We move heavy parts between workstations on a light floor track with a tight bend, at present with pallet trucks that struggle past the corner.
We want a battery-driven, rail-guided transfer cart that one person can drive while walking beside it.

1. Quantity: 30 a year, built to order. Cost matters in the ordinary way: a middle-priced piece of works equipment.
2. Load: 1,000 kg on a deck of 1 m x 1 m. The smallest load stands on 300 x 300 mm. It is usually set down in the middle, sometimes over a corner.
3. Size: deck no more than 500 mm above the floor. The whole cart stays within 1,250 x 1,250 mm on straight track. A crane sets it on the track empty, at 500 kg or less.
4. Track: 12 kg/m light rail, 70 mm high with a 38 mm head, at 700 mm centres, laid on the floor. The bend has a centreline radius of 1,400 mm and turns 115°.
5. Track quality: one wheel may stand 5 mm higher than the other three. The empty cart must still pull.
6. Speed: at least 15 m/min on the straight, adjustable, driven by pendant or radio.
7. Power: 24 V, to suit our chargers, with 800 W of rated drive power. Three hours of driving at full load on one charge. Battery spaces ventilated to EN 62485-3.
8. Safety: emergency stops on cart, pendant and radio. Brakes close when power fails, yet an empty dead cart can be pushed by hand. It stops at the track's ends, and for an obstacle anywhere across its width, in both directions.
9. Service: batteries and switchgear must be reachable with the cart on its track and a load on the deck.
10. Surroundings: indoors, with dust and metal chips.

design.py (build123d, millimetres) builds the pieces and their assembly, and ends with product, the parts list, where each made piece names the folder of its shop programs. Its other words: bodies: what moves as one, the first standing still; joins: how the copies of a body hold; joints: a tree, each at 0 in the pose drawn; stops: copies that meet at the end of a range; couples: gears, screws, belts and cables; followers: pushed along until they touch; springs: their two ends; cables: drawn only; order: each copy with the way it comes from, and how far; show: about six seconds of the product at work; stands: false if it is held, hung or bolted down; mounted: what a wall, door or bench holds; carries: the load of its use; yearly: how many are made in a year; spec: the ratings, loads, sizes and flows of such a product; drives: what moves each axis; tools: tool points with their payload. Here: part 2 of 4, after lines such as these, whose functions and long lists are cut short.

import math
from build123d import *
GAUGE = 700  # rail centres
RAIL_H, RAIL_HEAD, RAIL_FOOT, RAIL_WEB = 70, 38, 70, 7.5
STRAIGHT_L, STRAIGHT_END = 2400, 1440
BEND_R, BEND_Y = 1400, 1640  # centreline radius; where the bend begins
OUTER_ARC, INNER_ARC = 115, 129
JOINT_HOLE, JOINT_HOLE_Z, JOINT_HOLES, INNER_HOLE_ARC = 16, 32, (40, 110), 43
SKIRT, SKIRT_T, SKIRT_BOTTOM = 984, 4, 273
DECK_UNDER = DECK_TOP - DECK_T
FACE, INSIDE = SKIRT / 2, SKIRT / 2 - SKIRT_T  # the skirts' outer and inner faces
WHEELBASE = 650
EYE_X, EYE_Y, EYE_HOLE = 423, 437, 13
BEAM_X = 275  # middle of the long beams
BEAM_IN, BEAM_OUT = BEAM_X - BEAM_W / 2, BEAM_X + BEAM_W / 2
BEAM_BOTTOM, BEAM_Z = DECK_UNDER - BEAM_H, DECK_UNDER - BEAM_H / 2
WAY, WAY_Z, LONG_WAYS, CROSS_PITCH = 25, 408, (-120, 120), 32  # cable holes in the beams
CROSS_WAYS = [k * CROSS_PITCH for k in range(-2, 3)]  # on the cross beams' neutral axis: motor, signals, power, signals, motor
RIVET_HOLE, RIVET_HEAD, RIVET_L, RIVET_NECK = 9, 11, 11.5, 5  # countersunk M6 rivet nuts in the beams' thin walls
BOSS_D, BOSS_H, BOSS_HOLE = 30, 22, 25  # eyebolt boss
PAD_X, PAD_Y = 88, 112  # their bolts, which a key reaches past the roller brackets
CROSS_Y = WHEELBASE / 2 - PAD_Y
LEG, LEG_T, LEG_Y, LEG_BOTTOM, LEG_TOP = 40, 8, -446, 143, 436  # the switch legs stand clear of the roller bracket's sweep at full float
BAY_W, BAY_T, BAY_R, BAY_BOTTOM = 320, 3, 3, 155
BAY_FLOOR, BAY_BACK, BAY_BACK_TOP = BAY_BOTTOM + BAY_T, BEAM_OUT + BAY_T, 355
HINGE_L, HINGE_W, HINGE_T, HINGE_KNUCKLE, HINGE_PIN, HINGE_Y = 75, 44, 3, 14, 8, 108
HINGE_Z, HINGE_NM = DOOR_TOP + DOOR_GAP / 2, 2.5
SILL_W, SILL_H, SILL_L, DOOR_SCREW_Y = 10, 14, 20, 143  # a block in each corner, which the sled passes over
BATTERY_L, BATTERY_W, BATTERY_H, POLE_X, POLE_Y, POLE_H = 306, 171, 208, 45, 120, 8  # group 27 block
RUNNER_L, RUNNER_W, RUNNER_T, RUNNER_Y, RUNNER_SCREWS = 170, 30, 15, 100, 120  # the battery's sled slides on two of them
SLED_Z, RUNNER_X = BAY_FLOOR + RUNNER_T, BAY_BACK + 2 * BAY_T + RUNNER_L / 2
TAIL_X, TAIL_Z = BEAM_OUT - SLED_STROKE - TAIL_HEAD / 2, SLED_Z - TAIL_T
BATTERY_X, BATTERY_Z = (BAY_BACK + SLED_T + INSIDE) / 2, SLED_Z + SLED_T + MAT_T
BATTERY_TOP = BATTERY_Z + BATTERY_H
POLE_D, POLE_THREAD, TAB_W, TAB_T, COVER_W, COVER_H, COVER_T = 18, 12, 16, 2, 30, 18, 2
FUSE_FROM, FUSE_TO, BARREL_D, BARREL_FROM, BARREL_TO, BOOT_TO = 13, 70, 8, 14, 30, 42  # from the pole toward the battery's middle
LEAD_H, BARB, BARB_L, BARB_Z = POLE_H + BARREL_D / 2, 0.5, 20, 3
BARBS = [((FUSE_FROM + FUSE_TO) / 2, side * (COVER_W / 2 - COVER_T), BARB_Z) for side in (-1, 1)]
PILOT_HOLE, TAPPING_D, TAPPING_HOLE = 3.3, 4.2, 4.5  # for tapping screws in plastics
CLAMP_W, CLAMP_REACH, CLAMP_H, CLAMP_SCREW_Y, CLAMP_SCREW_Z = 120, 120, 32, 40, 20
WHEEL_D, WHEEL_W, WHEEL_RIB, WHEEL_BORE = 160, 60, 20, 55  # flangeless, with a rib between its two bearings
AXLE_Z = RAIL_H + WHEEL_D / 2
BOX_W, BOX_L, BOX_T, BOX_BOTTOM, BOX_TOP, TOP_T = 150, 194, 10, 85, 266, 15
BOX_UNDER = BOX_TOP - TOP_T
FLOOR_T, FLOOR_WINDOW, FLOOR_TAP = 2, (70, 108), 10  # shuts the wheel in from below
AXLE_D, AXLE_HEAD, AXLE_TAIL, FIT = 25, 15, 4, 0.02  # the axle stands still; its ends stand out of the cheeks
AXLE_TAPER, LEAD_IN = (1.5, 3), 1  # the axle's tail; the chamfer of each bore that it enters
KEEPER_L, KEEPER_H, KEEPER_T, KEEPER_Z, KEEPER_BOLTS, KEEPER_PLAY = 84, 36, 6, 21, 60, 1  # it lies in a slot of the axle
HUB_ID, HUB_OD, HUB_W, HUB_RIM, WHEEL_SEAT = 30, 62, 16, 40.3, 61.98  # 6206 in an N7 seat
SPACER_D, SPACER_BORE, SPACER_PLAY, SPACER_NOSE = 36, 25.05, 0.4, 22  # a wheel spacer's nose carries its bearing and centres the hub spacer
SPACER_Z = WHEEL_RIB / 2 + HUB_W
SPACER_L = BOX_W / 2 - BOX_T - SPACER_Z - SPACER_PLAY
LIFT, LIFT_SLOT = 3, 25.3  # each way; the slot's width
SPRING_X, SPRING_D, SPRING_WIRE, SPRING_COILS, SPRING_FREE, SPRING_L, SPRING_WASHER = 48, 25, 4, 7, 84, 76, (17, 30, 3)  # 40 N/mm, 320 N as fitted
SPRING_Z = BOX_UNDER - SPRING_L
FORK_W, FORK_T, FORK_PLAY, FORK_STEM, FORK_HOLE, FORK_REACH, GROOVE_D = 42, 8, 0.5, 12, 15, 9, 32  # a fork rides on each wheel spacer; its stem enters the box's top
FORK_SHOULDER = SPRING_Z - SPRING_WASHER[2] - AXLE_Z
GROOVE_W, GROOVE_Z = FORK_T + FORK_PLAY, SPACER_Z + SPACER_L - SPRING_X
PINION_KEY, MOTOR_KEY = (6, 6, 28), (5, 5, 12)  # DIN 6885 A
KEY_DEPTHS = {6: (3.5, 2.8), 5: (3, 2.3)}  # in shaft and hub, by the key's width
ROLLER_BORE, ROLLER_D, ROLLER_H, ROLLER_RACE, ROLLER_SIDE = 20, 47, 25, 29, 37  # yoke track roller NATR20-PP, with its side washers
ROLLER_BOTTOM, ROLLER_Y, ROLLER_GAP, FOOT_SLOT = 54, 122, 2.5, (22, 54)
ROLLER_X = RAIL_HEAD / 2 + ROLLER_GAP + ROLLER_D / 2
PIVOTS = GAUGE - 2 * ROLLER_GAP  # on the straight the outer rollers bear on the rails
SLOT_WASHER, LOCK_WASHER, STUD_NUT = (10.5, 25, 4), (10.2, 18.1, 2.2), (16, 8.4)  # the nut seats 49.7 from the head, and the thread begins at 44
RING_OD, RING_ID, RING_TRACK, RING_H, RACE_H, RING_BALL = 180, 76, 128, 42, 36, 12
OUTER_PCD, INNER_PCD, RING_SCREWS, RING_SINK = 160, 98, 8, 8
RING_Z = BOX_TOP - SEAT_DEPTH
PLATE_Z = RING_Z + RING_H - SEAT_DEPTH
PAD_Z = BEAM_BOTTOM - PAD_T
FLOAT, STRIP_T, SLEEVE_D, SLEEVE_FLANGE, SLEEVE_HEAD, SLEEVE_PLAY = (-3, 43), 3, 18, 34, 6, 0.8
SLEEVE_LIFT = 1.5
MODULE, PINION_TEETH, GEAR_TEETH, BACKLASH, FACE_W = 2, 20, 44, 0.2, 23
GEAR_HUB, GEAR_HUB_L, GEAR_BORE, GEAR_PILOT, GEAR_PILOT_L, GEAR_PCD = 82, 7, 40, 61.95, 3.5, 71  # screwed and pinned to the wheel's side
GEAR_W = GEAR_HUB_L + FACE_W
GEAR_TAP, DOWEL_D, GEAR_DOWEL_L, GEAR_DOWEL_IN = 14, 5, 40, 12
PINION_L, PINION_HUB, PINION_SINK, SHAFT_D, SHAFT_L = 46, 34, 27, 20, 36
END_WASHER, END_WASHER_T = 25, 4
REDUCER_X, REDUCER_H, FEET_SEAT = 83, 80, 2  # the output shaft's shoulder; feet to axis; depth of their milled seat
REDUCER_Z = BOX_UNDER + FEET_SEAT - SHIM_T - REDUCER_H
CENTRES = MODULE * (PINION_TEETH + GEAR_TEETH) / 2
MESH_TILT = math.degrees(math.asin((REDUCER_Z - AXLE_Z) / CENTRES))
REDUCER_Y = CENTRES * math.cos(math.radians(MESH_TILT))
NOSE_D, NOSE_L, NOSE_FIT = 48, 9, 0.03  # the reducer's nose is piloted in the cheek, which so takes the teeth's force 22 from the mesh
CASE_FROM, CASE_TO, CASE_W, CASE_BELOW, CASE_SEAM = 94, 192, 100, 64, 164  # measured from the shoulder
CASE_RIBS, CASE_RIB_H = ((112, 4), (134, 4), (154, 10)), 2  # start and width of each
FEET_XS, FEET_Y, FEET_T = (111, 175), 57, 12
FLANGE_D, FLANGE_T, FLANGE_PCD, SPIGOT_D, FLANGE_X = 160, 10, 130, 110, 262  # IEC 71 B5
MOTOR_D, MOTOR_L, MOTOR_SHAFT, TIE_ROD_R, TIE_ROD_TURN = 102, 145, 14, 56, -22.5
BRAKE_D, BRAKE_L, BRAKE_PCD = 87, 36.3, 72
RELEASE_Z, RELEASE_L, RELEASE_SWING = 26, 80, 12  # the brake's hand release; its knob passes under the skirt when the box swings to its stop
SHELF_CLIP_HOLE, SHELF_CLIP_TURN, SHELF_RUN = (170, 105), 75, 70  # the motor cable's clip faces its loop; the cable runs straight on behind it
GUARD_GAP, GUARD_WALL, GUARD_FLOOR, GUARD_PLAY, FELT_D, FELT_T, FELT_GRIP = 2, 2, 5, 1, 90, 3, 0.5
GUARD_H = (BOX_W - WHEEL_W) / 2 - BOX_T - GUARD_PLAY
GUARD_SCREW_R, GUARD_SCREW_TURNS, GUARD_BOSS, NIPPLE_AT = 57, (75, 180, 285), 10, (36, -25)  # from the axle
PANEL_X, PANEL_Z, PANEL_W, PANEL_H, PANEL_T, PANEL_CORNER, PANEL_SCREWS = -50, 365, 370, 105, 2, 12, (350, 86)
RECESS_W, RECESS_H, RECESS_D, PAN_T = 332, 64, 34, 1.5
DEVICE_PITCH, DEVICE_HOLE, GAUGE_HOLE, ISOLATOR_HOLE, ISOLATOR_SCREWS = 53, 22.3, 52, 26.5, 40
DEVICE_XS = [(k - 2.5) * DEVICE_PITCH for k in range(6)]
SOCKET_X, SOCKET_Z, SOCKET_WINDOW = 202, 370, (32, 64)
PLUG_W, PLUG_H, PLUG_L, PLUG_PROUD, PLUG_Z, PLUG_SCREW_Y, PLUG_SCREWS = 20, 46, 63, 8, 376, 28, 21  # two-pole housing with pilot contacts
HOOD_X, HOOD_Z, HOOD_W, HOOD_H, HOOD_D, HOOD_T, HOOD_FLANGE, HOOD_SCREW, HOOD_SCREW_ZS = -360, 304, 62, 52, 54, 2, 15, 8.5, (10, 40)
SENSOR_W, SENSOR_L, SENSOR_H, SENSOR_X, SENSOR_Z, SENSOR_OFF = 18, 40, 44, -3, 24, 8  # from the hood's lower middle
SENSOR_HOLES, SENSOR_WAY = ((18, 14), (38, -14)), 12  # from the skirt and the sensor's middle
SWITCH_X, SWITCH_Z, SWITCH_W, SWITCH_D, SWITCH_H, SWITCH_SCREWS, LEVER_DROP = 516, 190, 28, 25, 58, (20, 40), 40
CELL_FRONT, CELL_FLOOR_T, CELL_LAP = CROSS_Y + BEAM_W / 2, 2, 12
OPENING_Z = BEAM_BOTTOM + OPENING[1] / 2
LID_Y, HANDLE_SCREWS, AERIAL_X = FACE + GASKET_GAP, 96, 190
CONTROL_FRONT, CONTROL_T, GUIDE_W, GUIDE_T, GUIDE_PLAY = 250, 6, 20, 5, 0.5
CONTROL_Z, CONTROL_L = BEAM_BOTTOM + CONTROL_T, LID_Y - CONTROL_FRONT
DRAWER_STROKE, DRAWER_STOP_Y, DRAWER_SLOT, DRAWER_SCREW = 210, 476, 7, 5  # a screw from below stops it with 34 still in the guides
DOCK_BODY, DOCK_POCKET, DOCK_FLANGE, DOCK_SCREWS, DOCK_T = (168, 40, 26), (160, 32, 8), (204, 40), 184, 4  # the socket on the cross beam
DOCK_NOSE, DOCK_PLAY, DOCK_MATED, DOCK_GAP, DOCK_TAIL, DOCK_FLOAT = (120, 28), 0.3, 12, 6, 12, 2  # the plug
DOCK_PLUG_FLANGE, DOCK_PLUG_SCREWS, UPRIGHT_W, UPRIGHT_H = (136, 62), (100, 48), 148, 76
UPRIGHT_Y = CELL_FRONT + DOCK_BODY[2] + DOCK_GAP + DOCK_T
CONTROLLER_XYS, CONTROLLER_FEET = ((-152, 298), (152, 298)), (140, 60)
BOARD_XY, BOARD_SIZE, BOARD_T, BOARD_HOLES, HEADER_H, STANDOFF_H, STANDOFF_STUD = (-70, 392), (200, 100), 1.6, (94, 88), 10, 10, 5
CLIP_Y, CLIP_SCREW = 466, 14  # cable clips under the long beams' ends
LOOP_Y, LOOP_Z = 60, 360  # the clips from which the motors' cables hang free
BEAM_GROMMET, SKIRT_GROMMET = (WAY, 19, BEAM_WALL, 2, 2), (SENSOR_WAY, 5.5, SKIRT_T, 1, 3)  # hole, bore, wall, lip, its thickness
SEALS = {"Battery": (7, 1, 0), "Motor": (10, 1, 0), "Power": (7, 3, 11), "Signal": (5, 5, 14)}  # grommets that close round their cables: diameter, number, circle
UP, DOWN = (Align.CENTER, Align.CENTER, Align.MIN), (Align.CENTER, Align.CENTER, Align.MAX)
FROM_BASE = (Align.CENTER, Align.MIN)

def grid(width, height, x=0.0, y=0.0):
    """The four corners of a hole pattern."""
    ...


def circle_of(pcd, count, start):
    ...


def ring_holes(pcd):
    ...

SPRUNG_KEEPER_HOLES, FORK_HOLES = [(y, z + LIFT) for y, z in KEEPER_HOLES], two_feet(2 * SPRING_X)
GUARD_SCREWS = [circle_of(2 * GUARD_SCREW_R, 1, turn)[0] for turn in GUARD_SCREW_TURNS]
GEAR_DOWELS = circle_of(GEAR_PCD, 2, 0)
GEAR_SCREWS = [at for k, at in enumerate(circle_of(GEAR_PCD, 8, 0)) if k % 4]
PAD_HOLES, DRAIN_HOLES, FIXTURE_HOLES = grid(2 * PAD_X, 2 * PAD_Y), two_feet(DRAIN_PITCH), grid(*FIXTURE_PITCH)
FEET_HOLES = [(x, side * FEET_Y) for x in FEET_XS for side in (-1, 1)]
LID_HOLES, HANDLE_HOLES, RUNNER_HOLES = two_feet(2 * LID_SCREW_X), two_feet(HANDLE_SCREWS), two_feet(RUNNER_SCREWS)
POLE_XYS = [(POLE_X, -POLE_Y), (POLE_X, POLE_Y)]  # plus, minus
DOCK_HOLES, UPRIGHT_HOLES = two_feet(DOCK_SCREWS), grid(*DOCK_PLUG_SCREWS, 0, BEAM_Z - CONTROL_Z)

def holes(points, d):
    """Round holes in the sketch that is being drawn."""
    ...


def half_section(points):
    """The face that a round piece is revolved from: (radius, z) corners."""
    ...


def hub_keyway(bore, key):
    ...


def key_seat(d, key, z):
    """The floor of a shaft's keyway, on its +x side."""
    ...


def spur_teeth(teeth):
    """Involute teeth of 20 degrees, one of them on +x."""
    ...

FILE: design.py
def spacer_bore(d, length):
    """From the top down, with a lead-in at each end."""
    r = d / 2
    return [(r + LEAD_IN, length), (r, length - LEAD_IN), (r, LEAD_IN), (r + LEAD_IN, 0)]


def make_wheel_spacer():
    """Its broad end, on z = 0, faces the cheek"""
    r, nose, end = SPACER_D / 2, (HUB_ID - FIT) / 2, SPACER_L + SPACER_NOSE
    with BuildPart() as spacer:
        revolve(half_section([(r - LEAD_IN, 0), (r, LEAD_IN), (r, SPACER_L), (nose, SPACER_L), (nose, end - 0.5), (nose - 0.5, end), *spacer_bore(SPACER_BORE, end)]))
    return spacer.part


def make_grooved_spacer():
    with BuildPart() as spacer:
        add(make_wheel_spacer())
        with BuildSketch(Plane.XY.offset(GROOVE_Z)):
            Circle(SPACER_D / 2)
            holes([(0, 0)], GROOVE_D)
        extrude(amount=GROOVE_W / 2, both=True, mode=Mode.SUBTRACT)  # for the spring's fork
    return spacer.part


def make_spring_fork():
    """The axle lies at the origin, and the spring stands on its shoulders"""
    tip = BOX_UNDER + FORK_REACH - AXLE_Z
    with BuildPart() as fork:
        with BuildSketch() as outline:
            Rectangle(FORK_STEM, tip, align=FROM_BASE)
            chamfer(outline.vertices().group_by(Axis.Y)[-1], 2)
            Rectangle(FORK_W, FORK_SHOULDER, align=FROM_BASE)
            holes([(0, -FORK_PLAY / 2)], GROOVE_D + FORK_PLAY)
        extrude(amount=FORK_T)
    return fork.part


def make_wheel_spring():
    return ring(SPRING_D - 2 * SPRING_WIRE, SPRING_D, SPRING_L)


def make_hub_spacer():
    with BuildPart() as spacer:
        revolve(half_section([(SPACER_D / 2, 0), (SPACER_D / 2, WHEEL_RIB), *spacer_bore(HUB_ID + 0.2, WHEEL_RIB)]))
    return spacer.part


def make_wheel_gear():
    """It lies on the wheel with z = 0, and its pilot enters the bearing's seat"""
    bore, pilot = GEAR_BORE / 2, GEAR_PILOT / 2
    with BuildPart() as gear:
        extrude(Plane.XY.offset(GEAR_HUB_L) * spur_teeth(GEAR_TEETH), amount=FACE_W, dir=(0, 0, 1))
        Cylinder(GEAR_HUB / 2, GEAR_HUB_L, align=UP)  # the felt ring runs on it
        revolve(half_section([(0, -GEAR_PILOT_L), (pilot - 0.5, -GEAR_PILOT_L), (pilot, 0.5 - GEAR_PILOT_L), (pilot, 0), (0, 0)]))
        with BuildSketch(Plane.XY.offset(-GEAR_PILOT_L)):
            Circle(bore)
            for points, d in ((GEAR_SCREWS, 5.5), (GEAR_DOWELS, DOWEL_D)):
                with Locations(*points):
                    Circle(d / 2)
        extrude(amount=GEAR_PILOT_L + GEAR_W, mode=Mode.SUBTRACT)
    return gear.part


def make_pinion():
    """Its end washer and screw lie sunk behind the face at z = 0"""
    bore, sink, floor = SHAFT_D / 2, PINION_SINK / 2, PINION_L - SHAFT_L
    with BuildPart() as pinion:
        extrude(spur_teeth(PINION_TEETH), amount=FACE_W, dir=(0, 0, 1))
        Cylinder(PINION_HUB / 2, PINION_L, align=UP)
        revolve(half_section([(0, 0), (sink, 0), (sink, floor), (bore, floor), (bore, PINION_L - 0.5), (bore + 0.5, PINION_L), (0, PINION_L)]), mode=Mode.SUBTRACT)
        extrude(hub_keyway(SHAFT_D, PINION_KEY), amount=PINION_L, mode=Mode.SUBTRACT)
    return pinion.part


def make_pinion_washer():
    with BuildPart() as washer:
        with BuildSketch():
            Circle(END_WASHER / 2)
            holes([(0, 0)], 6.6)
        extrude(amount=END_WASHER_T)
    return washer.part


def round_both_gears(gap):
    """An outline at a gap from the tips of gear and pinion, which lies on +x."""
    big, small = (MODULE * (teeth + 2) / 2 + gap for teeth in (GEAR_TEETH, PINION_TEETH))
    x = (big - small) / CENTRES
    y = math.sqrt(1 - x * x)
    with BuildSketch() as outline:
        Circle(big)
        with Locations((CENTRES, 0)):
            Circle(small)
        Polygon((big * x, -big * y), (CENTRES + small * x, -small * y), (CENTRES + small * x, small * y), (big * x, big * y), align=None)
    return outline.sketch


def make_gear_case():
    """Its floor, on z = 0, faces the wheel, and its rim lies on the cheek"""
    with BuildPart() as case:
        with BuildSketch():
            add(round_both_gears(GUARD_GAP + GUARD_WALL), rotation=MESH_TILT)
            with Locations(*[Rot(0, 0, turn) for turn in GUARD_SCREW_TURNS]):
                SlotCenterPoint((GUARD_SCREW_R - GUARD_BOSS, 0), (GUARD_SCREW_R, 0), GUARD_BOSS)
            holes([(0, 0)], GEAR_HUB + 2 * GUARD_PLAY)
        extrude(amount=GUARD_H)
        with BuildSketch(Plane.XY.offset(GUARD_FLOOR)):
            add(round_both_gears(GUARD_GAP), rotation=MESH_TILT)
            with Locations(*GUARD_SCREWS):
                Circle(PILOT_HOLE / 2)
        extrude(amount=GUARD_H, mode=Mode.SUBTRACT)
        Cylinder(FELT_D / 2 + 0.2, FELT_T, align=UP, mode=Mode.SUBTRACT)
        with Locations(Pos(0, 0, GUARD_H / 2) * Rot(0, 0, -45) * Rot(90, 0, 0)):
            Cylinder(1.5, GUARD_SCREW_R, align=UP, mode=Mode.SUBTRACT)  # lets spent grease out
    return case.part


def make_felt_ring():
    with BuildPart() as felt:
        with BuildSketch():
            Circle(FELT_D / 2)
            holes([(0, 0)], GEAR_HUB - FELT_GRIP)
        extrude(amount=FELT_T)
    return felt.part


# ---------------------------------------------------------------- Bought: track

def rail_section(plane):
    web, head, foot = RAIL_WEB / 2, RAIL_HEAD / 2, RAIL_FOOT / 2
    half = [(foot, 0), (foot, 4.5), (web, 12), (web, 50), (head, 53.5), (head, RAIL_H)]
    with BuildSketch(plane) as section:
        Polygon(*half, *[(-x, z) for x, z in half[::-1]], align=None)
        fillet([v for v in section.vertices() if v.Y == RAIL_H or abs(v.X) == web], 6)
    return section.sketch


def make_straight_rail():
    with BuildPart() as rail:
        extrude(rail_section(Plane.XZ), amount=STRAIGHT_L, dir=(0, -1, 0))
    return rail.part


def bent_rail(radius, arc, hole_arcs):
    """About the bend's centre, with a short straight lead."""
    section = rail_section(Plane.XZ.shift_origin((-radius, 0, 0)))
    with BuildPart() as rail:
        revolve(section, axis=Axis((0, 0, 0), (0, 0, -1)), revolution_arc=arc)
        extrude(section, amount=BEND_Y - STRAIGHT_END, dir=(0, -1, 0))
        with Locations(*[Rot(0, 0, -a) * Pos(-radius, 0, JOINT_HOLE_Z) for a in hole_arcs]):
            Cylinder(JOINT_HOLE / 2, RAIL_HEAD, rotation=(0, 90, 0), mode=Mode.SUBTRACT)
    return rail.part


OUTER_R, INNER_R = BEND_R + GAUGE / 2, BEND_R - GAUGE / 2


def make_outer_rail():
    return bent_rail(OUTER_R, OUTER_ARC, [OUTER_ARC - math.degrees(s / OUTER_R) for s in JOINT_HOLES])


def make_inner_rail():
    return bent_rail(INNER_R, INNER_ARC, [INNER_HOLE_ARC])


# ---------------------------------------------------------------- Bought: fasteners

SOCKET_HEADS = {4: (7, 3), 5: (8.5, 4), 6: (10, 5), 8: (13, 6), 12: (18, 10)}  # ISO 4762: head, key
PAN_HEADS = {3: (5.6, 2.4), 4: (8, 3.1), TAPPING_D: (8, 3.5), 5: (9.5, 3.7), 6: (12, 4.6)}  # ISO 7045: diameter, height
BUTTON_HEADS = {5: (9.5, 2.75, 3), 8: (14, 4.4, 5)}  # ISO 7380: diameter, height, key
FLANGE_HEADS = {8: (13, 8.1, 18, 1.2), 10: (15, 9.2, 22.3, 1.5)}  # DIN 6921: flats, height, flange, edge


def shank_section(d, length):
    return half_section([(0, -length), (d / 2 - 0.4, -length), (d / 2, 0.4 - length), (d / 2, 0), (0, 0)])


def cap_screw(d, length):
    head, key = SOCKET_HEADS[d]
    with BuildPart() as screw:
        revolve(shank_section(d, length))
        Cylinder(head / 2, d, align=UP)
        with BuildSketch(Plane.XY.offset(d)):
            RegularPolygon(key / 2, 6, major_radius=False)
        extrude(amount=-0.55 * d, mode=Mode.SUBTRACT)
    return screw.part


def pan_screw(d, length):
    head, high = PAN_HEADS[d]
    with BuildPart() as screw:
        revolve(shank_section(d, length))
        Cylinder(head / 2, high, align=UP)
        fillet(screw.edges().group_by(Axis.Z)[-1], high / 2)
        with Locations((0, 0, high)):
            for turn in (0, 90):
                Box(0.5 * head, 0.2 * d, high, rotation=(0, 0, turn), mode=Mode.SUBTRACT)
    return screw.part


def button_screw(d, length):
    head, high, key = BUTTON_HEADS[d]
    with BuildPart() as screw:  # low enough to pass a cheek or a cover
        revolve(shank_section(d, length))
        revolve(half_section([(0, 0), (head / 2, 0), (head / 2, 0.15 * high), (0.45 * head, 0.4 * high), (0.22 * head, high), (0, high)]))
        with BuildSketch(Plane.XY.offset(high)):
            RegularPolygon(key / 2, 6, major_radius=False)
        extrude(amount=-0.35 * d, mode=Mode.SUBTRACT)
    return screw.part


def flange_bolt(d, length):
    flats, high, flange, edge = FLANGE_HEADS[d]
    with BuildPart() as bolt:
        revolve(shank_section(d, length))
        revolve(half_section([(0, 0), (flange / 2, 0), (flange / 2, edge), (0.58 * flats, 1.7 * edge), (0, 1.7 * edge)]))
        with BuildSketch():
            RegularPolygon(flats / 2, 6, major_radius=False)
        extrude(amount=high)
    return bolt.part


def hexagon(flats, high, bore):
    with BuildPart() as nut:
        with BuildSketch():
            RegularPolygon(flats / 2, 6, major_radius=False)
            holes([(0, 0)], bore)
        extrude(amount=high)
    return nut.part


def make_lock_washer():
    """DIN 127 B, pressed flat."""
    _, outside, t = LOCK_WASHER
    with BuildPart() as washer:
        add(ring(*LOCK_WASHER))
        with Locations(Location((outside / 2, 0, t / 2), (30, 0, 0))):
            Box(outside / 2, 0.5, 4 * t, mode=Mode.SUBTRACT)  # the slanting split
    return washer.part


def make_rivet_nut():
    r, head = RIVET_HOLE / 2, RIVET_HEAD / 2
    with BuildPart() as nut:  # as set, without the collar that folds behind the wall
        revolve(half_section([(3.6, 0), (head, 0), (r, r - head), (r, -RIVET_L), (3, -RIVET_L), (3, -RIVET_NECK), (3.6, -RIVET_NECK)]))
    return nut.part


def make_gear_dowel():
    with BuildPart() as pin:  # a slotted spring pin
        add(dowel(DOWEL_D, GEAR_DOWEL_L))
        Cylinder(DOWEL_D / 2 - 1, GEAR_DOWEL_L, align=UP, mode=Mode.SUBTRACT)
        Box(DOWEL_D, 0.8, GEAR_DOWEL_L, align=(Align.MIN, Align.CENTER, Align.MIN), mode=Mode.SUBTRACT)
    return pin.part


def make_standoff():
    with BuildPart() as standoff:
        add(hexagon(5.5, STANDOFF_H, 3))
        Cylinder(1.5, STANDOFF_H - 6, align=UP)
        revolve(shank_section(3, STANDOFF_STUD))
    return standoff.part


def make_grease_nipple():
    """DIN 71412 C; its head points to +x"""
    with BuildPart() as nipple:
        revolve(shank_section(6, 5.5))
        with BuildSketch():
            RegularPolygon(4.5, 6, major_radius=False, rotation=30)
        extrude(amount=12.5)
        with BuildSketch(Plane.XY.offset(8)):
            Polygon((0, 0), (12, 0), (12, 1.6), (9.4, 3.25), (8.3, 3.25), (7.3, 2.45), (5.9, 2.45), (4.5, 3), (0, 3), align=None)
        revolve(axis=Axis((0, 0, 8), (1, 0, 0)))
        with Locations((0, 0, 8)):
            Cylinder(1.25, 13.5, align=DOWN, mode=Mode.SUBTRACT)
    return nipple.part


def make_drawer_handle():
    x = HANDLE_SCREWS / 2
    with BuildPart() as handle:
        with BuildLine() as bow:
            FilletPolyline((-x, 0, 0), (-x, 0, 32), (x, 0, 32), (x, 0, 0), radius=12)
        with BuildSketch(), Locations((-x, 0)):
            Circle(5)
        sweep(path=bow.wire())
        with Locations(*HANDLE_HOLES):
            Cylinder(2.5, 12, align=UP, mode=Mode.SUBTRACT)
    return handle.part


def ring(bore, outside, high):
    with BuildPart() as washer:
        Cylinder(outside / 2, high, align=UP)
        Cylinder(bore / 2, high, align=UP, mode=Mode.SUBTRACT)
    return washer.part


def dowel(d, length):
    with BuildPart() as pin:
        Cylinder(d / 2, length, align=UP)
        chamfer(pin.edges().filter_by(GeomType.CIRCLE), d / 10)
    return pin.part


def parallel_key(key):
    with BuildPart() as bar:
        with BuildSketch():
            SlotOverall(key[2], key[0])
        extrude(amount=key[1])
    return bar.part


def hinge_leaf(side, knuckles):
    """Open flat on z = 0, with the pin along x."""
    pitch, axis = HINGE_L / 5, HINGE_KNUCKLE / 2
    with BuildPart() as leaf:
        with Locations((0, side * (HINGE_W / 2 + axis + 0.3) / 2)):
            Box(HINGE_L, HINGE_W / 2 - axis - 0.3, HINGE_T, align=UP)
        for k in knuckles:
            with Locations(((k - 2) * pitch, side * (axis + 1) / 2)):
                Box(pitch - 0.2, axis + 1, HINGE_T, align=UP)
            with Locations(((k - 2) * pitch, 0, axis + 0.02)):
                Cylinder(axis, pitch - 0.2, rotation=(0, 90, 0))
        with Locations((0, 0, axis)):
            Cylinder(HINGE_PIN / 2 + (0 if side > 0 else 0.05), HINGE_L, rotation=(0, 90, 0), mode=Mode.SUBTRACT)
    return leaf.part


def make_hinge_pin():
    r, end = HINGE_PIN / 2, HINGE_L / 2 - 0.1
    with BuildPart() as pin:
        revolve(half_section([(0, -end), (r - 0.5, -end), (r, 0.5 - end), (r, end), (r + 1.5, end), (r + 1.5, end + 1.5), (r + 0.5, end + 2.4), (0, end + 2.4)]))
        with BuildSketch(Plane.XY.offset(end + 2.4)):
            RegularPolygon(2.5, 6, major_radius=False)
        extrude(amount=-3, mode=Mode.SUBTRACT)  # a key sets the friction; the cones that it spreads in the knuckles are left out
    return pin.part


def grommet(hole, bore, wall, lip, t):
    """The wall runs from z = 0 down."""
    r, rim = hole / 2, hole / 2 + lip
    with BuildPart() as rubber:
        revolve(half_section([(bore / 2, t), (rim, t), (rim, 0), (r, 0), (r, -wall), (rim, -wall), (rim, -wall - t), (bore / 2, -wall - t)]))
    return rubber.part


def lanes(seal):
    """Where a sealing grommet holds its cables."""
    _, count, circle = SEALS[seal]
    return circle_of(circle, count, 0)


def sealing_grommet(seal):
    with BuildPart() as rubber:
        add(grommet(WAY, 0, *BEAM_GROMMET[2:]))
        with Locations(*lanes(seal)):
            Hole(SEALS[seal][0] / 2)
    return rubber.part


CLIP_BORE, CLIP_T = 10, 1.5


def make_cable_clip():
    """The cable runs along x; the screw lies toward -y"""
    middle = CLIP_BORE / 2 + CLIP_T
    with BuildPart() as clip:
        with Locations((0, 0, middle + 0.05)):
            Cylinder(middle, 12, rotation=(0, 90, 0))
        Box(12, CLIP_SCREW + 6, 2 * CLIP_T, align=(Align.CENTER, Align.MAX, Align.MIN))
        with Locations((0, 0, middle)):
            Cylinder(CLIP_BORE / 2, 12, rotation=(0, 90, 0), mode=Mode.SUBTRACT)
        with Locations((0, -CLIP_SCREW)):
            Cylinder(3.2, 2 * CLIP_T, align=UP, mode=Mode.SUBTRACT)
    return clip.part


# ---------------------------------------------------------------- Bought: bearings

def make_guide_roller():
    r, race, side = ROLLER_D / 2, ROLLER_RACE / 2 + 0.05, ROLLER_SIDE / 2 + 0.5
    low = [(race, 2.5), (side, 2.5), (side, 0.5), (r - 1, 0.5), (r, 1.5)]
    with BuildPart() as roller:
        revolve(half_section(low + [(x, ROLLER_H - z) for x, z in low[::-1]]))
    return roller.part


def make_roller_bearing_inner_ring():
    bore, race, side = ROLLER_BORE / 2, ROLLER_RACE / 2, ROLLER_SIDE / 2
    low = [(bore, 0.3), (bore + 0.3, 0), (side, 0), (side, 2), (race, 2)]
    with BuildPart() as inner:  # with its needles and side washers as one
        revolve(half_section(low + [(x, ROLLER_H - z) for x, z in low[::-1]]))
    return inner.part


def make_slewing_inner_race():
    r, ball, z = RING_TRACK / 2 - 0.25, RING_BALL / 2, RING_H / 2
    with BuildPart() as race:  # the row of balls is drawn as one ridge
        revolve(half_section([(RING_ID / 2, 0.5), (RING_ID / 2 + 0.5, 0), (r, 0), (r, z - ball), (r + 0.35, z - ball), (r + 0.35 + ball, z), (r + 0.35, z + ball), (r, z + ball), (r, RACE_H), (RING_ID / 2, RACE_H)]))
        with Locations(*[(x, y, RACE_H) for x, y in ring_holes(INNER_PCD)]):
            CounterBoreHole(4.5, 7, RING_SINK)
    return race.part


def make_slewing_outer_race():
    r, ball, z, low = RING_TRACK / 2 + 0.25, RING_BALL / 2, RING_H / 2, RING_H - RACE_H
    with BuildPart() as race:
        revolve(half_section([(r, low), (RING_OD / 2, low), (RING_OD / 2, RING_H - 0.5), (RING_OD / 2 - 0.5, RING_H), (r, RING_H), (r, z + ball), (r + ball, z), (r, z - ball)]))
        with Locations(*[Location((x, y, low), (180, 0, 0)) for x, y in ring_holes(OUTER_PCD)]):
            CounterBoreHole(4.5, 7, RING_SINK)
        with Locations(Pos(0, 1 - RING_OD / 2, z) * Rot(90, 0, 0)):
            Cylinder(4, 5, align=UP)  # grease nipple
            Cylinder(2.5, 10, align=UP)
    return race.part


# ---------------------------------------------------------------- Bought: drive

MOTOR_SHAFT_L, INPUT_L, INPUT_FLANGE_T, MOTOR_KEY_Z, BRAKE_KEY_Z = 30, 45, 12, -18, 9
FLANGE_BOLTS = circle_of(FLANGE_PCD, 4, 45)
BRAKE_BOLTS = circle_of(BRAKE_PCD, 3, 0)


def case_section(z, proud=0.0):
    with BuildSketch(Plane.XY.offset(z)) as section:
        with Locations((-REDUCER_H, 0)):
            Rectangle(REDUCER_H + CASE_BELOW + proud, CASE_W + 2 * proud, align=(Align.MIN, Align.CENTER))
        fillet(section.vertices().group_by(Axis.X)[-1], 22 + proud)
    return section.sketch


def make_reducer_case():
    """Along z from the output shaft's shoulder; its feet face -x."""
    neck, cheek, nose, hollow = FLANGE_X - INPUT_FLANGE_T, BOX_W / 2 - REDUCER_X, (NOSE_D - NOSE_FIT) / 2, PINION_HUB / 2 + 1
    with BuildPart() as case:
        extrude(case_section(CASE_FROM), amount=CASE_TO - CASE_FROM)
        chamfer(case.faces().filter_by(Axis.Z).edges(), 2)
        for z, wide in CASE_RIBS:
            extrude(case_section(z, CASE_RIB_H), amount=wide)
        extrude(case_section(CASE_SEAM, 1) - case_section(CASE_SEAM, -1.5), amount=2, mode=Mode.SUBTRACT)  # the cover's seam
        with Locations((-REDUCER_H, 0, sum(FEET_XS) / 2)):
            Box(FEET_T, 2 * FEET_Y + 24, FEET_XS[1] - FEET_XS[0] + 24, align=(Align.MIN, Align.CENTER, Align.CENTER))
        revolve(half_section([(0, 2), (hollow, 2), (hollow, cheek - NOSE_L), (nose - 0.5, cheek - NOSE_L), (nose, cheek - NOSE_L + 0.5), (nose, cheek),
                              (28, cheek), (28, 24), (36, CASE_FROM + 1), (0, CASE_FROM + 1)]))  # long output hub with its pilot
        revolve(half_section([(0, CASE_TO - 1), (34, CASE_TO - 1), (34, neck - 22), (52, neck), (FLANGE_D / 2, neck), (FLANGE_D / 2, FLANGE_X), (0, FLANGE_X)]))
        with Locations((0, 0, FLANGE_X)):
            Cylinder(SPIGOT_D / 2 + 0.03, 4, align=DOWN, mode=Mode.SUBTRACT)
        Cylinder(12.55, FLANGE_X, align=UP, mode=Mode.SUBTRACT)
        with Locations((0, 0, FLANGE_X - INPUT_L - 0.05)):
            Cylinder(20.05, 10.1, align=UP, mode=Mode.SUBTRACT)  # room for the input's bearing
        with Locations(*[(x, y, neck) for x, y in FLANGE_BOLTS]):
            Cylinder(4, FLANGE_X - neck, align=UP, mode=Mode.SUBTRACT)  # M8
        with Locations(*[Pos(-REDUCER_H, y, z) * Rot(0, 90, 0) for z, y in FEET_HOLES]):
            Cylinder(4, FEET_T, align=UP, mode=Mode.SUBTRACT)  # M8
    return case.part


def make_reducer_output():
    r, end, inner = (SHAFT_D - FIT) / 2, 0.5 - SHAFT_L, FLANGE_X - INPUT_L - 0.1
    with BuildPart() as shaft:
        revolve(half_section([(0, end + 18), (3, end + 18), (3, end), (r - 0.5, end), (r, end + 0.5), (r, 0), (12.5, 0), (12.5, inner), (0, inner)]))
        extrude(key_seat(SHAFT_D, PINION_KEY, -SHAFT_L / 2), amount=PINION_KEY[1], mode=Mode.SUBTRACT)
    return shaft.part

def make_reducer_input():
    """From the motor's flange face; it takes the motor's shaft"""
    with BuildPart() as sleeve:
        revolve(half_section([(0, -INPUT_L), (20, -INPUT_L), (20, 10 - INPUT_L), (12.5, 10 - INPUT_L), (12.5, -5), (MOTOR_SHAFT / 2, -5),
                              (MOTOR_SHAFT / 2, -MOTOR_SHAFT_L - 2), (0, -MOTOR_SHAFT_L - 2)]))
        extrude(hub_keyway(MOTOR_SHAFT, MOTOR_KEY), amount=-MOTOR_SHAFT_L - 2, mode=Mode.SUBTRACT)
    return sleeve.part


TERMINAL_BOX = (26, 34, 54, 62)  # high, wide, long, and its middle from the flange


def make_motor_stator():
    r, lug = MOTOR_D / 2, 108
    with BuildPart() as motor:
        revolve(half_section([(0, -3.5), (SPIGOT_D / 2, -3.5), (SPIGOT_D / 2, 0), (FLANGE_D / 2, 0), (FLANGE_D / 2, FLANGE_T), (r + 2, FLANGE_T), (r + 2, 26), (r, 26),
                              (r, lug), (r + 1, lug), (r + 1, MOTOR_L - 6), (r - 5, MOTOR_L), (0, MOTOR_L)]))
        for x, y in circle_of(2 * TIE_ROD_R, 4, TIE_ROD_TURN):
            for z, radius, length in ((22, 7, 8), (30, 3, lug - 8), (lug, 7, 10)):
                with Locations((x, y, z)):
                    Cylinder(radius, length, align=UP)  # tie rods in their lugs
            with BuildSketch(Plane(origin=(x, y, lug + 10))):
                RegularPolygon(5, 6, major_radius=False)
            extrude(amount=6)
        with Locations((-r - TERMINAL_BOX[0] / 2 + 4, 0, TERMINAL_BOX[3])):
            Box(TERMINAL_BOX[0] + 8, *TERMINAL_BOX[1:3])
        with Locations((0, 0, -4)):
            Cylinder(MOTOR_SHAFT / 2 + 0.05, MOTOR_L + 4, align=UP, mode=Mode.SUBTRACT)
        with Locations((0, 0, 24)):
            Cylinder(32.5, MOTOR_L - 44, align=UP, mode=Mode.SUBTRACT)
        with Locations(*FLANGE_BOLTS):
            Cylinder(5, FLANGE_T, align=UP, mode=Mode.SUBTRACT)
        with Locations(*[(x, y, MOTOR_L) for x, y in BRAKE_BOLTS]):
            Cylinder(2, 12, align=DOWN, mode=Mode.SUBTRACT)
    return motor.part


def make_motor_rotor():
    r, tail = (MOTOR_SHAFT - FIT) / 2, MOTOR_L + 22
    with BuildPart() as rotor:
        revolve(half_section([(0, -MOTOR_SHAFT_L), (r, -MOTOR_SHAFT_L), (r, 24.1), (32, 24.1), (32, MOTOR_L - 42), (20, MOTOR_L - 42), (20, MOTOR_L - 20.1), (r, MOTOR_L - 20.1), (r, tail), (0, tail)]))
        for z in (MOTOR_KEY_Z, MOTOR_L + BRAKE_KEY_Z):
            extrude(key_seat(MOTOR_SHAFT, MOTOR_KEY, z), amount=MOTOR_KEY[1], mode=Mode.SUBTRACT)
    return rotor.part


def make_brake_body():
    r = BRAKE_D / 2
    with BuildPart() as body:
        revolve(half_section([(12.5, 11.2), (r, 11.2), (r, BRAKE_L - 1), (r - 1, BRAKE_L), (12.5, BRAKE_L)]))
        with Locations((-r - 4, 0, 11.2)):
            Box(12, 20, RELEASE_Z - 5 - 11.2, align=UP)  # the switch that the release lever works
        with Locations(*BRAKE_BOLTS):
            Cylinder(4, 12, align=UP)
            Cylinder(2.15, BRAKE_L, align=UP, mode=Mode.SUBTRACT)
        with Locations((0, -r, RELEASE_Z), (0, r, RELEASE_Z)):
            Cylinder(3.05, 14, rotation=(90, 0, 0), mode=Mode.SUBTRACT)
    return body.part


def make_release_lever():
    """A yoke on two pins in the brake's body, at z = 0; its short handle stands up along -x"""
    r = BRAKE_D / 2 + 2.5
    with BuildPart() as lever:
        with BuildSketch():
            Circle(r + 3)
            Circle(r, mode=Mode.SUBTRACT)
            with Locations((6, 0)):
                Rectangle(r, 3 * r, align=(Align.MIN, Align.CENTER), mode=Mode.SUBTRACT)
        extrude(amount=5, both=True)
        with Locations((0, 3 - r), (0, r - 3)):
            Cylinder(3, 10, rotation=(90, 0, 0))
        with Locations(Pos(-r - 1, 0) * Rot(0, -90, 0)):
            Cylinder(4, RELEASE_L - r - 1, align=UP)
        with Locations((-RELEASE_L, 0)):
            Sphere(10)
    return lever.part


def make_brake_armature():
    with BuildPart() as plate:
        with BuildSketch(Plane.XY.offset(6)):
            Circle(BRAKE_D / 2 - 0.5)
            holes([(0, 0)], 25)
            holes(BRAKE_BOLTS, 8.4)
        extrude(amount=5)
    return plate.part


def make_brake_disc():
    with BuildPart() as disc:
        revolve(half_section([(MOTOR_SHAFT / 2, 0), (31, 0), (31, 6), (12, 6), (12, 18), (MOTOR_SHAFT / 2, 18)]))
        extrude(hub_keyway(MOTOR_SHAFT, MOTOR_KEY), amount=18, mode=Mode.SUBTRACT)
    return disc.part


# ---------------------------------------------------------------- Bought: electrics

def make_battery():
    with BuildPart() as battery:
        with BuildSketch():
            RectangleRounded(BATTERY_W, BATTERY_L, 7)
        extrude(amount=BATTERY_H - 24)
        with BuildSketch(Plane.XY.offset(BATTERY_H - 24)):
            RectangleRounded(BATTERY_W - 2, BATTERY_L - 2, 6)
        extrude(amount=24)
        with Locations((0, -BATTERY_L / 2, BATTERY_H - 24), (0, BATTERY_L / 2, BATTERY_H - 24)):
            Box(90, 40, 26, align=DOWN, mode=Mode.SUBTRACT)  # a handhold at each end
        with Locations(*[(x, y, BATTERY_H) for x, y in POLE_XYS]):
            Cylinder(POLE_D / 2, POLE_H, align=UP)
        with Locations(*[(x, y, BATTERY_H + POLE_H) for x, y in POLE_XYS]):
            Cylinder(4, POLE_THREAD, align=DOWN, mode=Mode.SUBTRACT)  # M8
    return battery.part


# What sits on a pole: the battery's lid is z = 0, and the lead leaves along +x.

def pole_tab(length):
    with BuildPart() as tab:
        with BuildSketch(Plane.XY.offset(POLE_H)):
            Circle(TAB_W / 2)
            Rectangle(length, TAB_W, align=(Align.MIN, Align.CENTER))
            holes([(0, 0)], 8.4)
        extrude(amount=TAB_T)
    return tab.part


def make_main_fuse():
    """The holder lies on the lid, with the fuse and the lead's lug shut in it"""
    with BuildPart() as holder:
        add(pole_tab(FUSE_FROM + 1))
        with Locations((FUSE_FROM, 0)):
            Box(FUSE_TO - FUSE_FROM, COVER_W - 2 * COVER_T, COVER_H - COVER_T, align=(Align.MIN, Align.CENTER, Align.MIN))
        with Locations(*BARBS):
            Box(BARB_L + 1, 2 * BARB, 4 * BARB, mode=Mode.SUBTRACT)  # the cover snaps in here
    return holder.part


def make_fuse_cover():
    with BuildPart() as cover:  # it shuts in the pole too
        for wall, high, mode in ((0, COVER_H, Mode.ADD), (COVER_T, COVER_H - COVER_T, Mode.SUBTRACT)):
            with BuildSketch():
                Circle(COVER_W / 2 - wall)
                Rectangle(FUSE_TO, COVER_W - 2 * wall, align=(Align.MIN, Align.CENTER))
            extrude(amount=high, mode=mode)
        with Locations(*BARBS):
            Box(BARB_L, 2 * BARB, 4 * BARB)
    return cover.part


def make_pole_lug():
    with BuildPart() as lug:
        add(pole_tab(BARREL_FROM + 1))
        with Locations(Pos(BARREL_FROM, 0, LEAD_H + 0.1) * Rot(0, 90, 0)):
            Cylinder(BARREL_D / 2, BARREL_TO - BARREL_FROM, align=UP)
    return lug.part


def make_pole_boot():
    """It grips the pole, and is open underneath"""
    with BuildPart() as boot:
        with BuildSketch():
            Circle(COVER_W / 2)
            Rectangle(BOOT_TO, TAB_W + 2 * COVER_T + 1, align=(Align.MIN, Align.CENTER))
        extrude(amount=COVER_H)
        fillet(boot.edges().group_by(Axis.Z)[-1], 1.5)
        Cylinder(POLE_D / 2, COVER_H - COVER_T, align=UP, mode=Mode.SUBTRACT)
        Box(BOOT_TO, BARREL_D + 1, COVER_H - 1.5, align=(Align.MIN, Align.CENTER, Align.MIN), mode=Mode.SUBTRACT)
        with Locations((0, 0, POLE_H - COVER_T)):
            Box(BARREL_FROM + 2, TAB_W + 1, 3 * TAB_T, align=(Align.MIN, Align.CENTER, Align.MIN), mode=Mode.SUBTRACT)
    return boot.part


FOOT_PLATE, STUD_H = 5, 10
CONTROLLER_BODY, CONTROLLER_STUDS = (124, 80, 38), (-45, -20, 10, 35)  # M+ and M-, B- and B+
CONTACTOR_BODY, BUS_BODY, RECEIVER_BODY = (46, 56, 56), (68, 24, 18), (144, 70, 44)
CONTACTOR_STUDS, BUS_STUDS = (-13, 13), (-24, -8, 8, 24)
CONTROL_FUSE_BODY, CONTROL_FUSE_STUDS = (42, 24, 26), (14, -14)


def footed_unit(body, feet, studs):
    """A switchgear unit on a foot plate, with a row of terminal studs on top"""
    with BuildPart() as unit:
        with BuildSketch():
            RectangleRounded(2 * max(x for x, _ in feet) + 12, body[1], 3)
            holes(feet, 4.5)
        extrude(amount=FOOT_PLATE)
        with BuildSketch():
            RectangleRounded(*body[:2], 3)
        extrude(amount=body[2])
        for x in studs:
            with BuildSketch(Plane(origin=(x, 0, body[2]))):
                RegularPolygon(5, 6, major_radius=False)
            extrude(amount=STUD_H / 2)
            with Locations((x, 0, body[2])):
                Cylinder(3, STUD_H, align=UP)
    return unit.part


def make_motor_controller():
    with BuildPart() as controller:
        add(footed_unit(CONTROLLER_BODY, grid(*CONTROLLER_FEET), CONTROLLER_STUDS))
        with Locations(*[(0, side * y, CONTROLLER_BODY[2]) for side in (-1, 1) for y in (18, 26, 34)]):
            Box(CONTROLLER_BODY[0], 4, 10, align=DOWN, mode=Mode.SUBTRACT)  # cooling fins
    return controller.part


def make_dock_socket():
    """Its back, on z = 0, covers the beam's grommets; its contacts are sunk out of a finger's reach"""
    wide, high, deep = DOCK_BODY
    with BuildPart() as socket:
        with BuildSketch():
            RectangleRounded(*DOCK_FLANGE, 4)
            holes(DOCK_HOLES, 6.6)
        extrude(amount=DOCK_T)
        with BuildSketch():
            RectangleRounded(wide, high, 4)
        extrude(amount=deep)
        with BuildSketch():
            RectangleRounded(*DOCK_POCKET[:2], 2)
        extrude(amount=DOCK_POCKET[2], mode=Mode.SUBTRACT)
        with BuildSketch(Plane.XY.offset(deep)):
            RectangleRounded(*[size + 2 * DOCK_PLAY for size in DOCK_NOSE], 4)
        extrude(amount=-DOCK_MATED - 1, mode=Mode.SUBTRACT)
        chamfer(socket.faces().sort_by(Axis.Z)[-1].inner_wires()[0].edges(), DOCK_FLOAT)
    return socket.part


def make_dock_plug():
    """Its flange lies on z = 0, on bushes that let it float; they and the contacts are drawn as one with it"""
    with BuildPart() as plug:
        with BuildSketch(Plane.XY.offset(-CONTROL_T - DOCK_TAIL)):
            RectangleRounded(*DOCK_NOSE, 4)
        extrude(amount=CONTROL_T + DOCK_TAIL + DOCK_T + DOCK_GAP + DOCK_MATED)
        chamfer(plug.edges().group_by(Axis.Z)[-1], 1)
        with BuildSketch():
            RectangleRounded(*DOCK_PLUG_FLANGE, 4)
            holes(grid(*DOCK_PLUG_SCREWS), 5.5)
        extrude(amount=DOCK_T)
    return plug.part


def make_aerial():
    with BuildPart() as aerial:
        Cylinder(20, 16, align=UP)
        fillet(aerial.edges().group_by(Axis.Z)[-1], 6)
        revolve(shank_section(10, 14))
    return aerial.part


# Panel devices: the panel's face is z = 0, and they stand out along +z.

def device_head(bezel, high, bore, deep):
    """A 22 mm head: bezel and threaded barrel."""
    with BuildPart() as head:
        Cylinder(bezel / 2, high, align=UP)
        fillet(head.edges().group_by(Axis.Z)[-1], 1.2)
        Cylinder(11, 13, align=DOWN)
        with Locations((0, 0, high)):
            Cylinder(bore / 2, deep, align=DOWN, mode=Mode.SUBTRACT)
    return head.part


def fixing_ring(bore, outside):
    with BuildPart() as nut:
        with BuildSketch(Plane.XY.offset(-PAN_T)):
            Circle(outside / 2)
            holes([(0, 0)], bore)
            holes(circle_of(outside + 1, 12, 0), 3)
        extrude(amount=-6)
    return nut.part


BLOCK_DEPTH, STOP_STROKE, ISOLATOR_STROKE = 47, 5, 8


def contact_block():
    with BuildPart() as block:
        with Locations((0, 0, -13)):
            Box(29.5, 29.5, 6, align=DOWN)
            with GridLocations(10, 0, 2, 1):
                Box(9.7, 38, BLOCK_DEPTH - 13, align=DOWN)
        with Locations((0, 0, -BLOCK_DEPTH)), GridLocations(10, 28, 2, 2):
            Cylinder(3, 2, align=UP, mode=Mode.SUBTRACT)  # sunk terminal screws
    return block.part


def mushroom(d, top, high, stem, foot):
    with BuildPart() as knob:
        with Locations((0, 0, top)):
            Cylinder(d / 2, high, align=DOWN)
        fillet(knob.edges().group_by(Axis.Z)[-1], 0.45 * high)
        fillet(knob.edges().group_by(Axis.Z)[0], 2)
        with Locations((0, 0, foot)):
            Cylinder(stem / 2, top - high - foot, align=UP)
    return knob.part


ISOLATOR_BODY, ISOLATOR_STUDS = (56, 58, 56), (-14, 14)


def make_isolator_body():
    with BuildPart() as body:
        with BuildSketch(Plane.XY.offset(-PAN_T)):
            RectangleRounded(*ISOLATOR_BODY[:2], 6)
        extrude(amount=-ISOLATOR_BODY[2])
        with Locations((0, 0, -PAN_T)):
            Cylinder(13, 22, align=UP)
            Cylinder(7.05, 22, align=UP, mode=Mode.SUBTRACT)
            with GridLocations(1, ISOLATOR_SCREWS, 1, 2):
                Cylinder(2, 10, align=DOWN, mode=Mode.SUBTRACT)
        with Locations(*[(x, 0, -PAN_T - ISOLATOR_BODY[2]) for x in ISOLATOR_STUDS]):
            Cylinder(4, STUD_H, align=DOWN)
    return body.part


def make_selector_handle():
    with BuildPart() as handle:
        with Locations((0, 0, 1)):
            Cylinder(11.5, 11, align=UP)
        with BuildSketch(Plane.XY.offset(12)):
            SlotOverall(27, 8, rotation=90)
        extrude(amount=13, taper=5)
    return handle.part


def make_speed_knob():
    with BuildPart() as knob:
        with Locations((0, 0, 4)):
            Cylinder(5, 9, align=UP)
        with BuildSketch(Plane.XY.offset(13)):
            Circle(9)
            holes(circle_of(19, 12, 0), 2.4)
        extrude(amount=15)
    return knob.part


def make_socket_cap():
    with BuildPart() as cap:
        with Locations((0, 0, 5)):
            Cylinder(13.5, 19, align=UP)
        fillet(cap.edges().group_by(Axis.Z)[-1], 2)
        with Locations((0, -15, 21)):
            Box(6, 10, 2.5, align=UP)  # pull tab
        with Locations((0, 0, 5)):
            Cylinder(11, 13, align=UP, mode=Mode.SUBTRACT)
    return cap.part


def make_pendant_socket():
    with BuildPart() as socket:
        with BuildSketch():
            RectangleRounded(32, 32, 6)
        extrude(amount=4)
        Cylinder(11, 36)
        with Locations((0, 0, 18)):
            Cylinder(8.5, 12, align=DOWN, mode=Mode.SUBTRACT)
    return socket.part


GAUGE_DEPTH = 45


def make_battery_gauge():
    r = GAUGE_HOLE / 2 - 0.25
    with BuildPart() as gauge:
        revolve(half_section([(0, -GAUGE_DEPTH), (r, -GAUGE_DEPTH), (r, 0), (28, 0), (28, 3), (26, 5), (23.5, 5), (22.5, 3), (0, 3)]))
        with Locations((0, 7, 3)):
            Box(32, 7, 2, mode=Mode.SUBTRACT)  # bar of lamps
        with Locations((0, -8, 3)):
            Box(22, 8, 2, mode=Mode.SUBTRACT)  # hour meter
        with Locations((16, -11, 3)):
            Cylinder(2, 1.5, align=UP)  # its button
    return gauge.part


def make_gauge_lamps():
    with BuildPart() as lamps:
        with Locations((0, 7, 2)):
            Box(31, 6, 0.8, align=UP)
    return lamps.part


def make_charging_socket():
    """Along z from its mouth, with its two poles one above the other."""
    with BuildPart() as socket:
        with BuildSketch():
            RectangleRounded(PLUG_W, PLUG_H, 2)
        extrude(amount=-PLUG_L)
        with Locations((-2, 0)), GridLocations(1, PLUG_H / 2, 1, 2):
            Box(PLUG_W / 2, PLUG_H / 2 - 5, 20, align=DOWN, mode=Mode.SUBTRACT)
        with Locations((PLUG_W / 2 - 4, 0)), GridLocations(1, PLUG_H / 4, 1, 2):
            Cylinder(1.5, 12, align=DOWN, mode=Mode.SUBTRACT)  # pilot contacts
        with Locations((-PLUG_W / 2, 0), (PLUG_W / 2, 0)):
            Box(4, 2, PLUG_L, align=DOWN, mode=Mode.SUBTRACT)
        with Locations((0, 0, -PLUG_PROUD - SKIRT_T - PLUG_SCREW_Y)), GridLocations(1, PLUG_SCREWS, 1, 2):
            Cylinder(2.75, PLUG_W, rotation=(0, 90, 0), mode=Mode.SUBTRACT)
    return socket.part


def make_optical_sensor():
    """It looks along z, from the skirt."""
    with BuildPart() as sensor:
        with Locations((0, 0, SENSOR_OFF)):
            Box(SENSOR_W, SENSOR_H, SENSOR_L, align=UP)
        fillet(sensor.edges().filter_by(Axis.X), 2)
        with Locations(*[(0, y, z) for z, y in SENSOR_HOLES]):
            Cylinder(2.25, SENSOR_W, rotation=(0, 90, 0), mode=Mode.SUBTRACT)
        with Locations((0, 10, SENSOR_OFF + SENSOR_L)):
            Cylinder(6, 1, align=DOWN, mode=Mode.SUBTRACT)  # receiver's window
    return sensor.part


def make_sensor_lens():
    with BuildPart() as lens:
        with BuildSketch(Plane.XY.offset(SENSOR_OFF + SENSOR_L)):
            with Locations((0, -9)):
                RectangleRounded(SENSOR_W - 3, 20, 3)
        extrude(amount=1.5)
    return lens.part


def make_limit_switch():
    """Its back lies on z = 0, and its head hangs toward -y."""
    with BuildPart() as switch:
        with BuildSketch():
            RectangleRounded(SWITCH_W, SWITCH_H, 3)
            holes(grid(*SWITCH_SCREWS), 4.3)
            with Locations((0, -LEVER_DROP)):
                RectangleRounded(24, 24, 2)
        extrude(amount=SWITCH_D)
        with BuildSketch(Plane.XY.offset(SWITCH_D)):
            RectangleRounded(SWITCH_W - 6, SWITCH_SCREWS[1] - 12, 2)  # lid
        extrude(amount=2)
        with Locations(Pos(0, SWITCH_H / 2, SWITCH_D / 2) * Rot(-90, 0, 0)):
            Cone(8, 5, 10, align=UP)  # cable sleeve
        with Locations((0, -LEVER_DROP, SWITCH_D / 2)):
            Cylinder(3.55, SWITCH_W, rotation=(0, 90, 0), mode=Mode.SUBTRACT)
    return switch.part


def make_switch_lever():
    """Its shaft runs along z; the roller hangs toward -y."""
    with BuildPart() as lever:
        with Locations((0, 0, -11)):
            Cylinder(3.5, 24, align=UP)
        with Locations((0, 0, 12.2)):
            Cylinder(7, 11, align=UP)
        with BuildSketch(Plane.XY.offset(18)):
            with Locations((0, 4)):
                SlotOverall(78, 11, rotation=90)
            with Locations((0, 22)):
                SlotOverall(26, 4, rotation=90, mode=Mode.SUBTRACT)
        extrude(amount=2.5)
        with Locations((0, -30, 20.5)):
            Cylinder(9, 7, align=UP)
    return lever.part


# ---------------------------------------------------------------- Places

def spin(angle):
    return Rot(0, 0, angle)


FLIP, UPRIGHT, ALONG_X, AGAINST_X, ALONG_Y = Rot(180, 0, 0), Rot(90, 0, 0), Rot(0, 90, 0), Rot(0, -90, 0), Rot(-90, 0, 0)
ACROSS = spin(90) * UPRIGHT  # a plate that stands with its face toward +x
PAIR = (spin(0), spin(180))  # front and rear, or both sides of a box
SIDES, BAYS = (spin(-90), spin(90)), (spin(180), spin(0))  # left and right: what faces -y, and what faces +x
UNIT_NAMES = ("front left", "rear left", "front right", "rear right")
UNIT_XYS = grid(PIVOTS, WHEELBASE)
UNITS = [Pos(x, y) * spin(0 if x < 0 else 180) for x, y in UNIT_XYS]
# The drives stand diagonally, one on each rail, and take all the weight that the sprung idle wheels leave
DRIVEN_UNITS, IDLE_UNITS = (0, 3), (1, 2)
DRIVEN, IDLE = ([UNITS[k] for k in units] for units in (DRIVEN_UNITS, IDLE_UNITS))
MESH = 90 + MESH_TILT


def wall(x, z, out=FACE):
    """A place on the front wall, with z pointing out of it."""
    return Pos(x, -out, z) * UPRIGHT


def each(frames, *places):
    return [frame * place for frame in frames for place in places]


def points(xys, z=0.0, turn=spin(0)):
    return [Pos(x, y, z) * turn for x, y in xys]


def keyed(shafts, d, key, z):
    return each(shafts, Pos(d / 2 - KEY_DEPTHS[key[0]][0], 0, z) * ALONG_X)


SKIRTS = each(PAIR, wall(0, SKIRT_BOTTOM, INSIDE))
HINGES = each(SIDES, wall(-HINGE_Y, HINGE_Z), wall(HINGE_Y, HINGE_Z))
DOOR_SCREW_Z = BAY_FLOOR + SILL_H / 2
PANEL = wall(PANEL_X, PANEL_Z)
DEVICES = [wall(PANEL_X + x, PANEL_Z, FACE - RECESS_D) for x in DEVICE_XS]
ISOLATOR, SELECTOR, STOP, SPEED, PENDANT, GAUGE_AT = DEVICES
HOODS = each(PAIR, wall(HOOD_X, HOOD_Z))
SENSORS = each(HOODS, Pos(SENSOR_X, SENSOR_Z))
SWITCHES = [wall(side * SWITCH_X, SWITCH_Z, -LEG_Y) for side in (-1, 1)]
SOCKET = wall(SOCKET_X, PLUG_Z, FACE + PLUG_PROUD)
CONTROLS = Pos(0, 0, CONTROL_Z)
CONTROLLERS = [CONTROLS * Pos(*xy) * turn for xy, turn in zip(CONTROLLER_XYS, PAIR)]
BOARD_Z = CONTROL_Z + STANDOFF_H
LID_AT = spin(180) * wall(0, OPENING_Z, LID_Y)
MOTOR_WAYS, SIGNAL_WAYS, POWER_WAYS = CROSS_WAYS[::4], CROSS_WAYS[1::2], CROSS_WAYS[2:3]
DOCK_SOCKET, DOCK_PLUG = Pos(0, CELL_FRONT, BEAM_Z) * ALONG_Y, wall(0, BEAM_Z, -UPRIGHT_Y)
DRAWER_STOP = Pos(0, DRAWER_STOP_Y, BEAM_BOTTOM - CELL_FLOOR_T) * FLIP
BEAM_CLIPS = [Pos(x * BEAM_X, y * CLIP_Y, BEAM_BOTTOM) * spin(90 + 90 * y) * Rot(0, 180, 0) for x, y in ((-1, -1), (1, -1), (1, 1))]
SHELF_CLIPS = each(DRIVEN, Pos(*SHELF_CLIP_HOLE, BOX_TOP) * spin(SHELF_CLIP_TURN) * Pos(0, CLIP_SCREW))
LOOP_CLIPS = each(SIDES, Pos(LOOP_Y, -BEAM_IN, LOOP_Z) * ALONG_Y * spin(-90))
LOOP_NUTS = each(LOOP_CLIPS, Pos(0, -CLIP_SCREW))
RUNNERS = each(BAYS, *points([(RUNNER_X, -RUNNER_Y), (RUNNER_X, RUNNER_Y)], BAY_FLOOR))
PLUS_POLES, MINUS_POLES = (each(BAYS, Pos(BATTERY_X + x, y, BATTERY_TOP) * spin(math.copysign(90, -y))) for x, y in POLE_XYS)

BOX_SIDES = each(UNITS, *PAIR)
BOXES = [Pos(x, y) * spin(0 if y < 0 else 180) for x, y in UNIT_XYS]
WHEELS = [box * Pos(0, 0, AXLE_Z) * ALONG_X * spin(MESH) for box in BOXES]
WHEEL_BEARINGS = each(WHEELS, Pos(0, 0, -SPACER_Z), Pos(0, 0, WHEEL_RIB / 2))
GEARS = [WHEELS[k] * Pos(0, 0, WHEEL_W / 2) for k in DRIVEN_UNITS]
GUARDS = each(DRIVEN, Pos(WHEEL_W / 2 + GUARD_PLAY, 0, AXLE_Z) * ACROSS)
KEEPERS = [box * Pos(-BOX_W / 2, 0, AXLE_Z + KEEPER_Z + LIFT * (k in IDLE_UNITS)) * spin(180) * ACROSS for k, box in enumerate(BOXES)]
SPACERS = [turn * Pos(0, 0, -SPACER_Z - SPACER_L) for turn in (spin(0), FLIP)]
SPRINGS = each([BOXES[k] for k in IDLE_UNITS], *points(FORK_HOLES, SPRING_Z))
RIGHT_CHEEK = Pos(BOX_W / 2 - BOX_T, 0, BOX_BOTTOM) * ACROSS
STUDS = each(BOX_SIDES, Pos(-ROLLER_X, ROLLER_Y), Pos(ROLLER_X, ROLLER_Y))
RINGS = each(BOXES, Pos(0, 0, RING_Z))
SLEEVES = each(IDLE, *points(PAD_HOLES, PLATE_Z - SLEEVE_LIFT - SLEEVE_HEAD))
REDUCERS = each(DRIVEN, Pos(REDUCER_X, REDUCER_Y, REDUCER_Z) * ALONG_X)
OUTPUTS = each(REDUCERS, spin(MESH + 180 + 180 / PINION_TEETH))
MOTORS = each(REDUCERS, Pos(0, 0, FLANGE_X))
BRAKES = each(MOTORS, Pos(0, 0, MOTOR_L))
CLAMP_NUTS = each(SIDES, *[wall(side * CLAMP_SCREW_Y, BATTERY_TOP + CLAMP_SCREW_Z, BEAM_OUT) for side in (-1, 1)])
FLOORS = each(BOXES, Pos(0, 0, BOX_BOTTOM - FLOOR_T))

AT = {  # the places of each piece's copies
    "Straight rail": [Pos(BEND_R - radius, STRAIGHT_END) for radius in (OUTER_R, INNER_R)],
    "Side skirt": each(SIDES[:1], wall(0, SKIRT_BOTTOM, INSIDE), wall(0, SKIRT_BOTTOM, -FACE)),
    "Long beam": each(SIDES, Pos(0, -BEAM_X, BEAM_Z)),
    "Cross beam": each(PAIR, Pos(0, -CROSS_Y, BEAM_Z)),
    "Outrigger": each(BAYS, *points([(BEAM_OUT, -CROSS_Y), (BEAM_OUT, CROSS_Y)], BEAM_Z)),
    "Corner outrigger": each(BAYS, *points([(BEAM_OUT, -EYE_Y), (BEAM_OUT, EYE_Y)], BEAM_Z)),
    "Eyebolt boss": each(BAYS, *points([(EYE_X, -EYE_Y), (EYE_X, EYE_Y)], DECK_UNDER - BOSS_H)),
    "Swivel pad": each(UNITS, *points([(0, -PAD_Y), (0, PAD_Y)], PAD_Z)),
    "Battery tray": each(BAYS, Pos(BEAM_OUT, 0, BAY_BOTTOM)),
    "Tray wall": each(BAYS, wall(BEAM_OUT, BAY_FLOOR, BAY_W / 2 - BAY_T)),
    "Tray back": each(SIDES, wall(0, BAY_FLOOR, BEAM_OUT)),
    "Door sill": each(SIDES, *[wall(x, DOOR_SCREW_Z, INSIDE - SILL_W) for x in (-DOOR_SCREW_Y, DOOR_SCREW_Y)]),
    "Bay door": each(SIDES, wall(0, BAY_BOTTOM, INSIDE)),
    "Fixed hinge leaf": HINGES,
    "Door hinge leaf": HINGES,
    "Hinge pin": each(HINGES, Pos(0, 0, HINGE_KNUCKLE / 2) * ALONG_X),
    "Door screw": each(SIDES, wall(-DOOR_SCREW_Y, DOOR_SCREW_Z), wall(DOOR_SCREW_Y, DOOR_SCREW_Z)),
    "Sled runner": RUNNERS,
    "Runner screw": each(RUNNERS, *points(RUNNER_HOLES, -BAY_T, FLIP)),
    "Battery sled": each(BAYS, Pos(BAY_BACK, 0, SLED_Z)),
    "Sled tail": each(BAYS, Pos(TAIL_X, 0, TAIL_Z)),
    "Tail screw": each(BAYS, Pos(TAIL_X, 0, TAIL_Z) * FLIP),
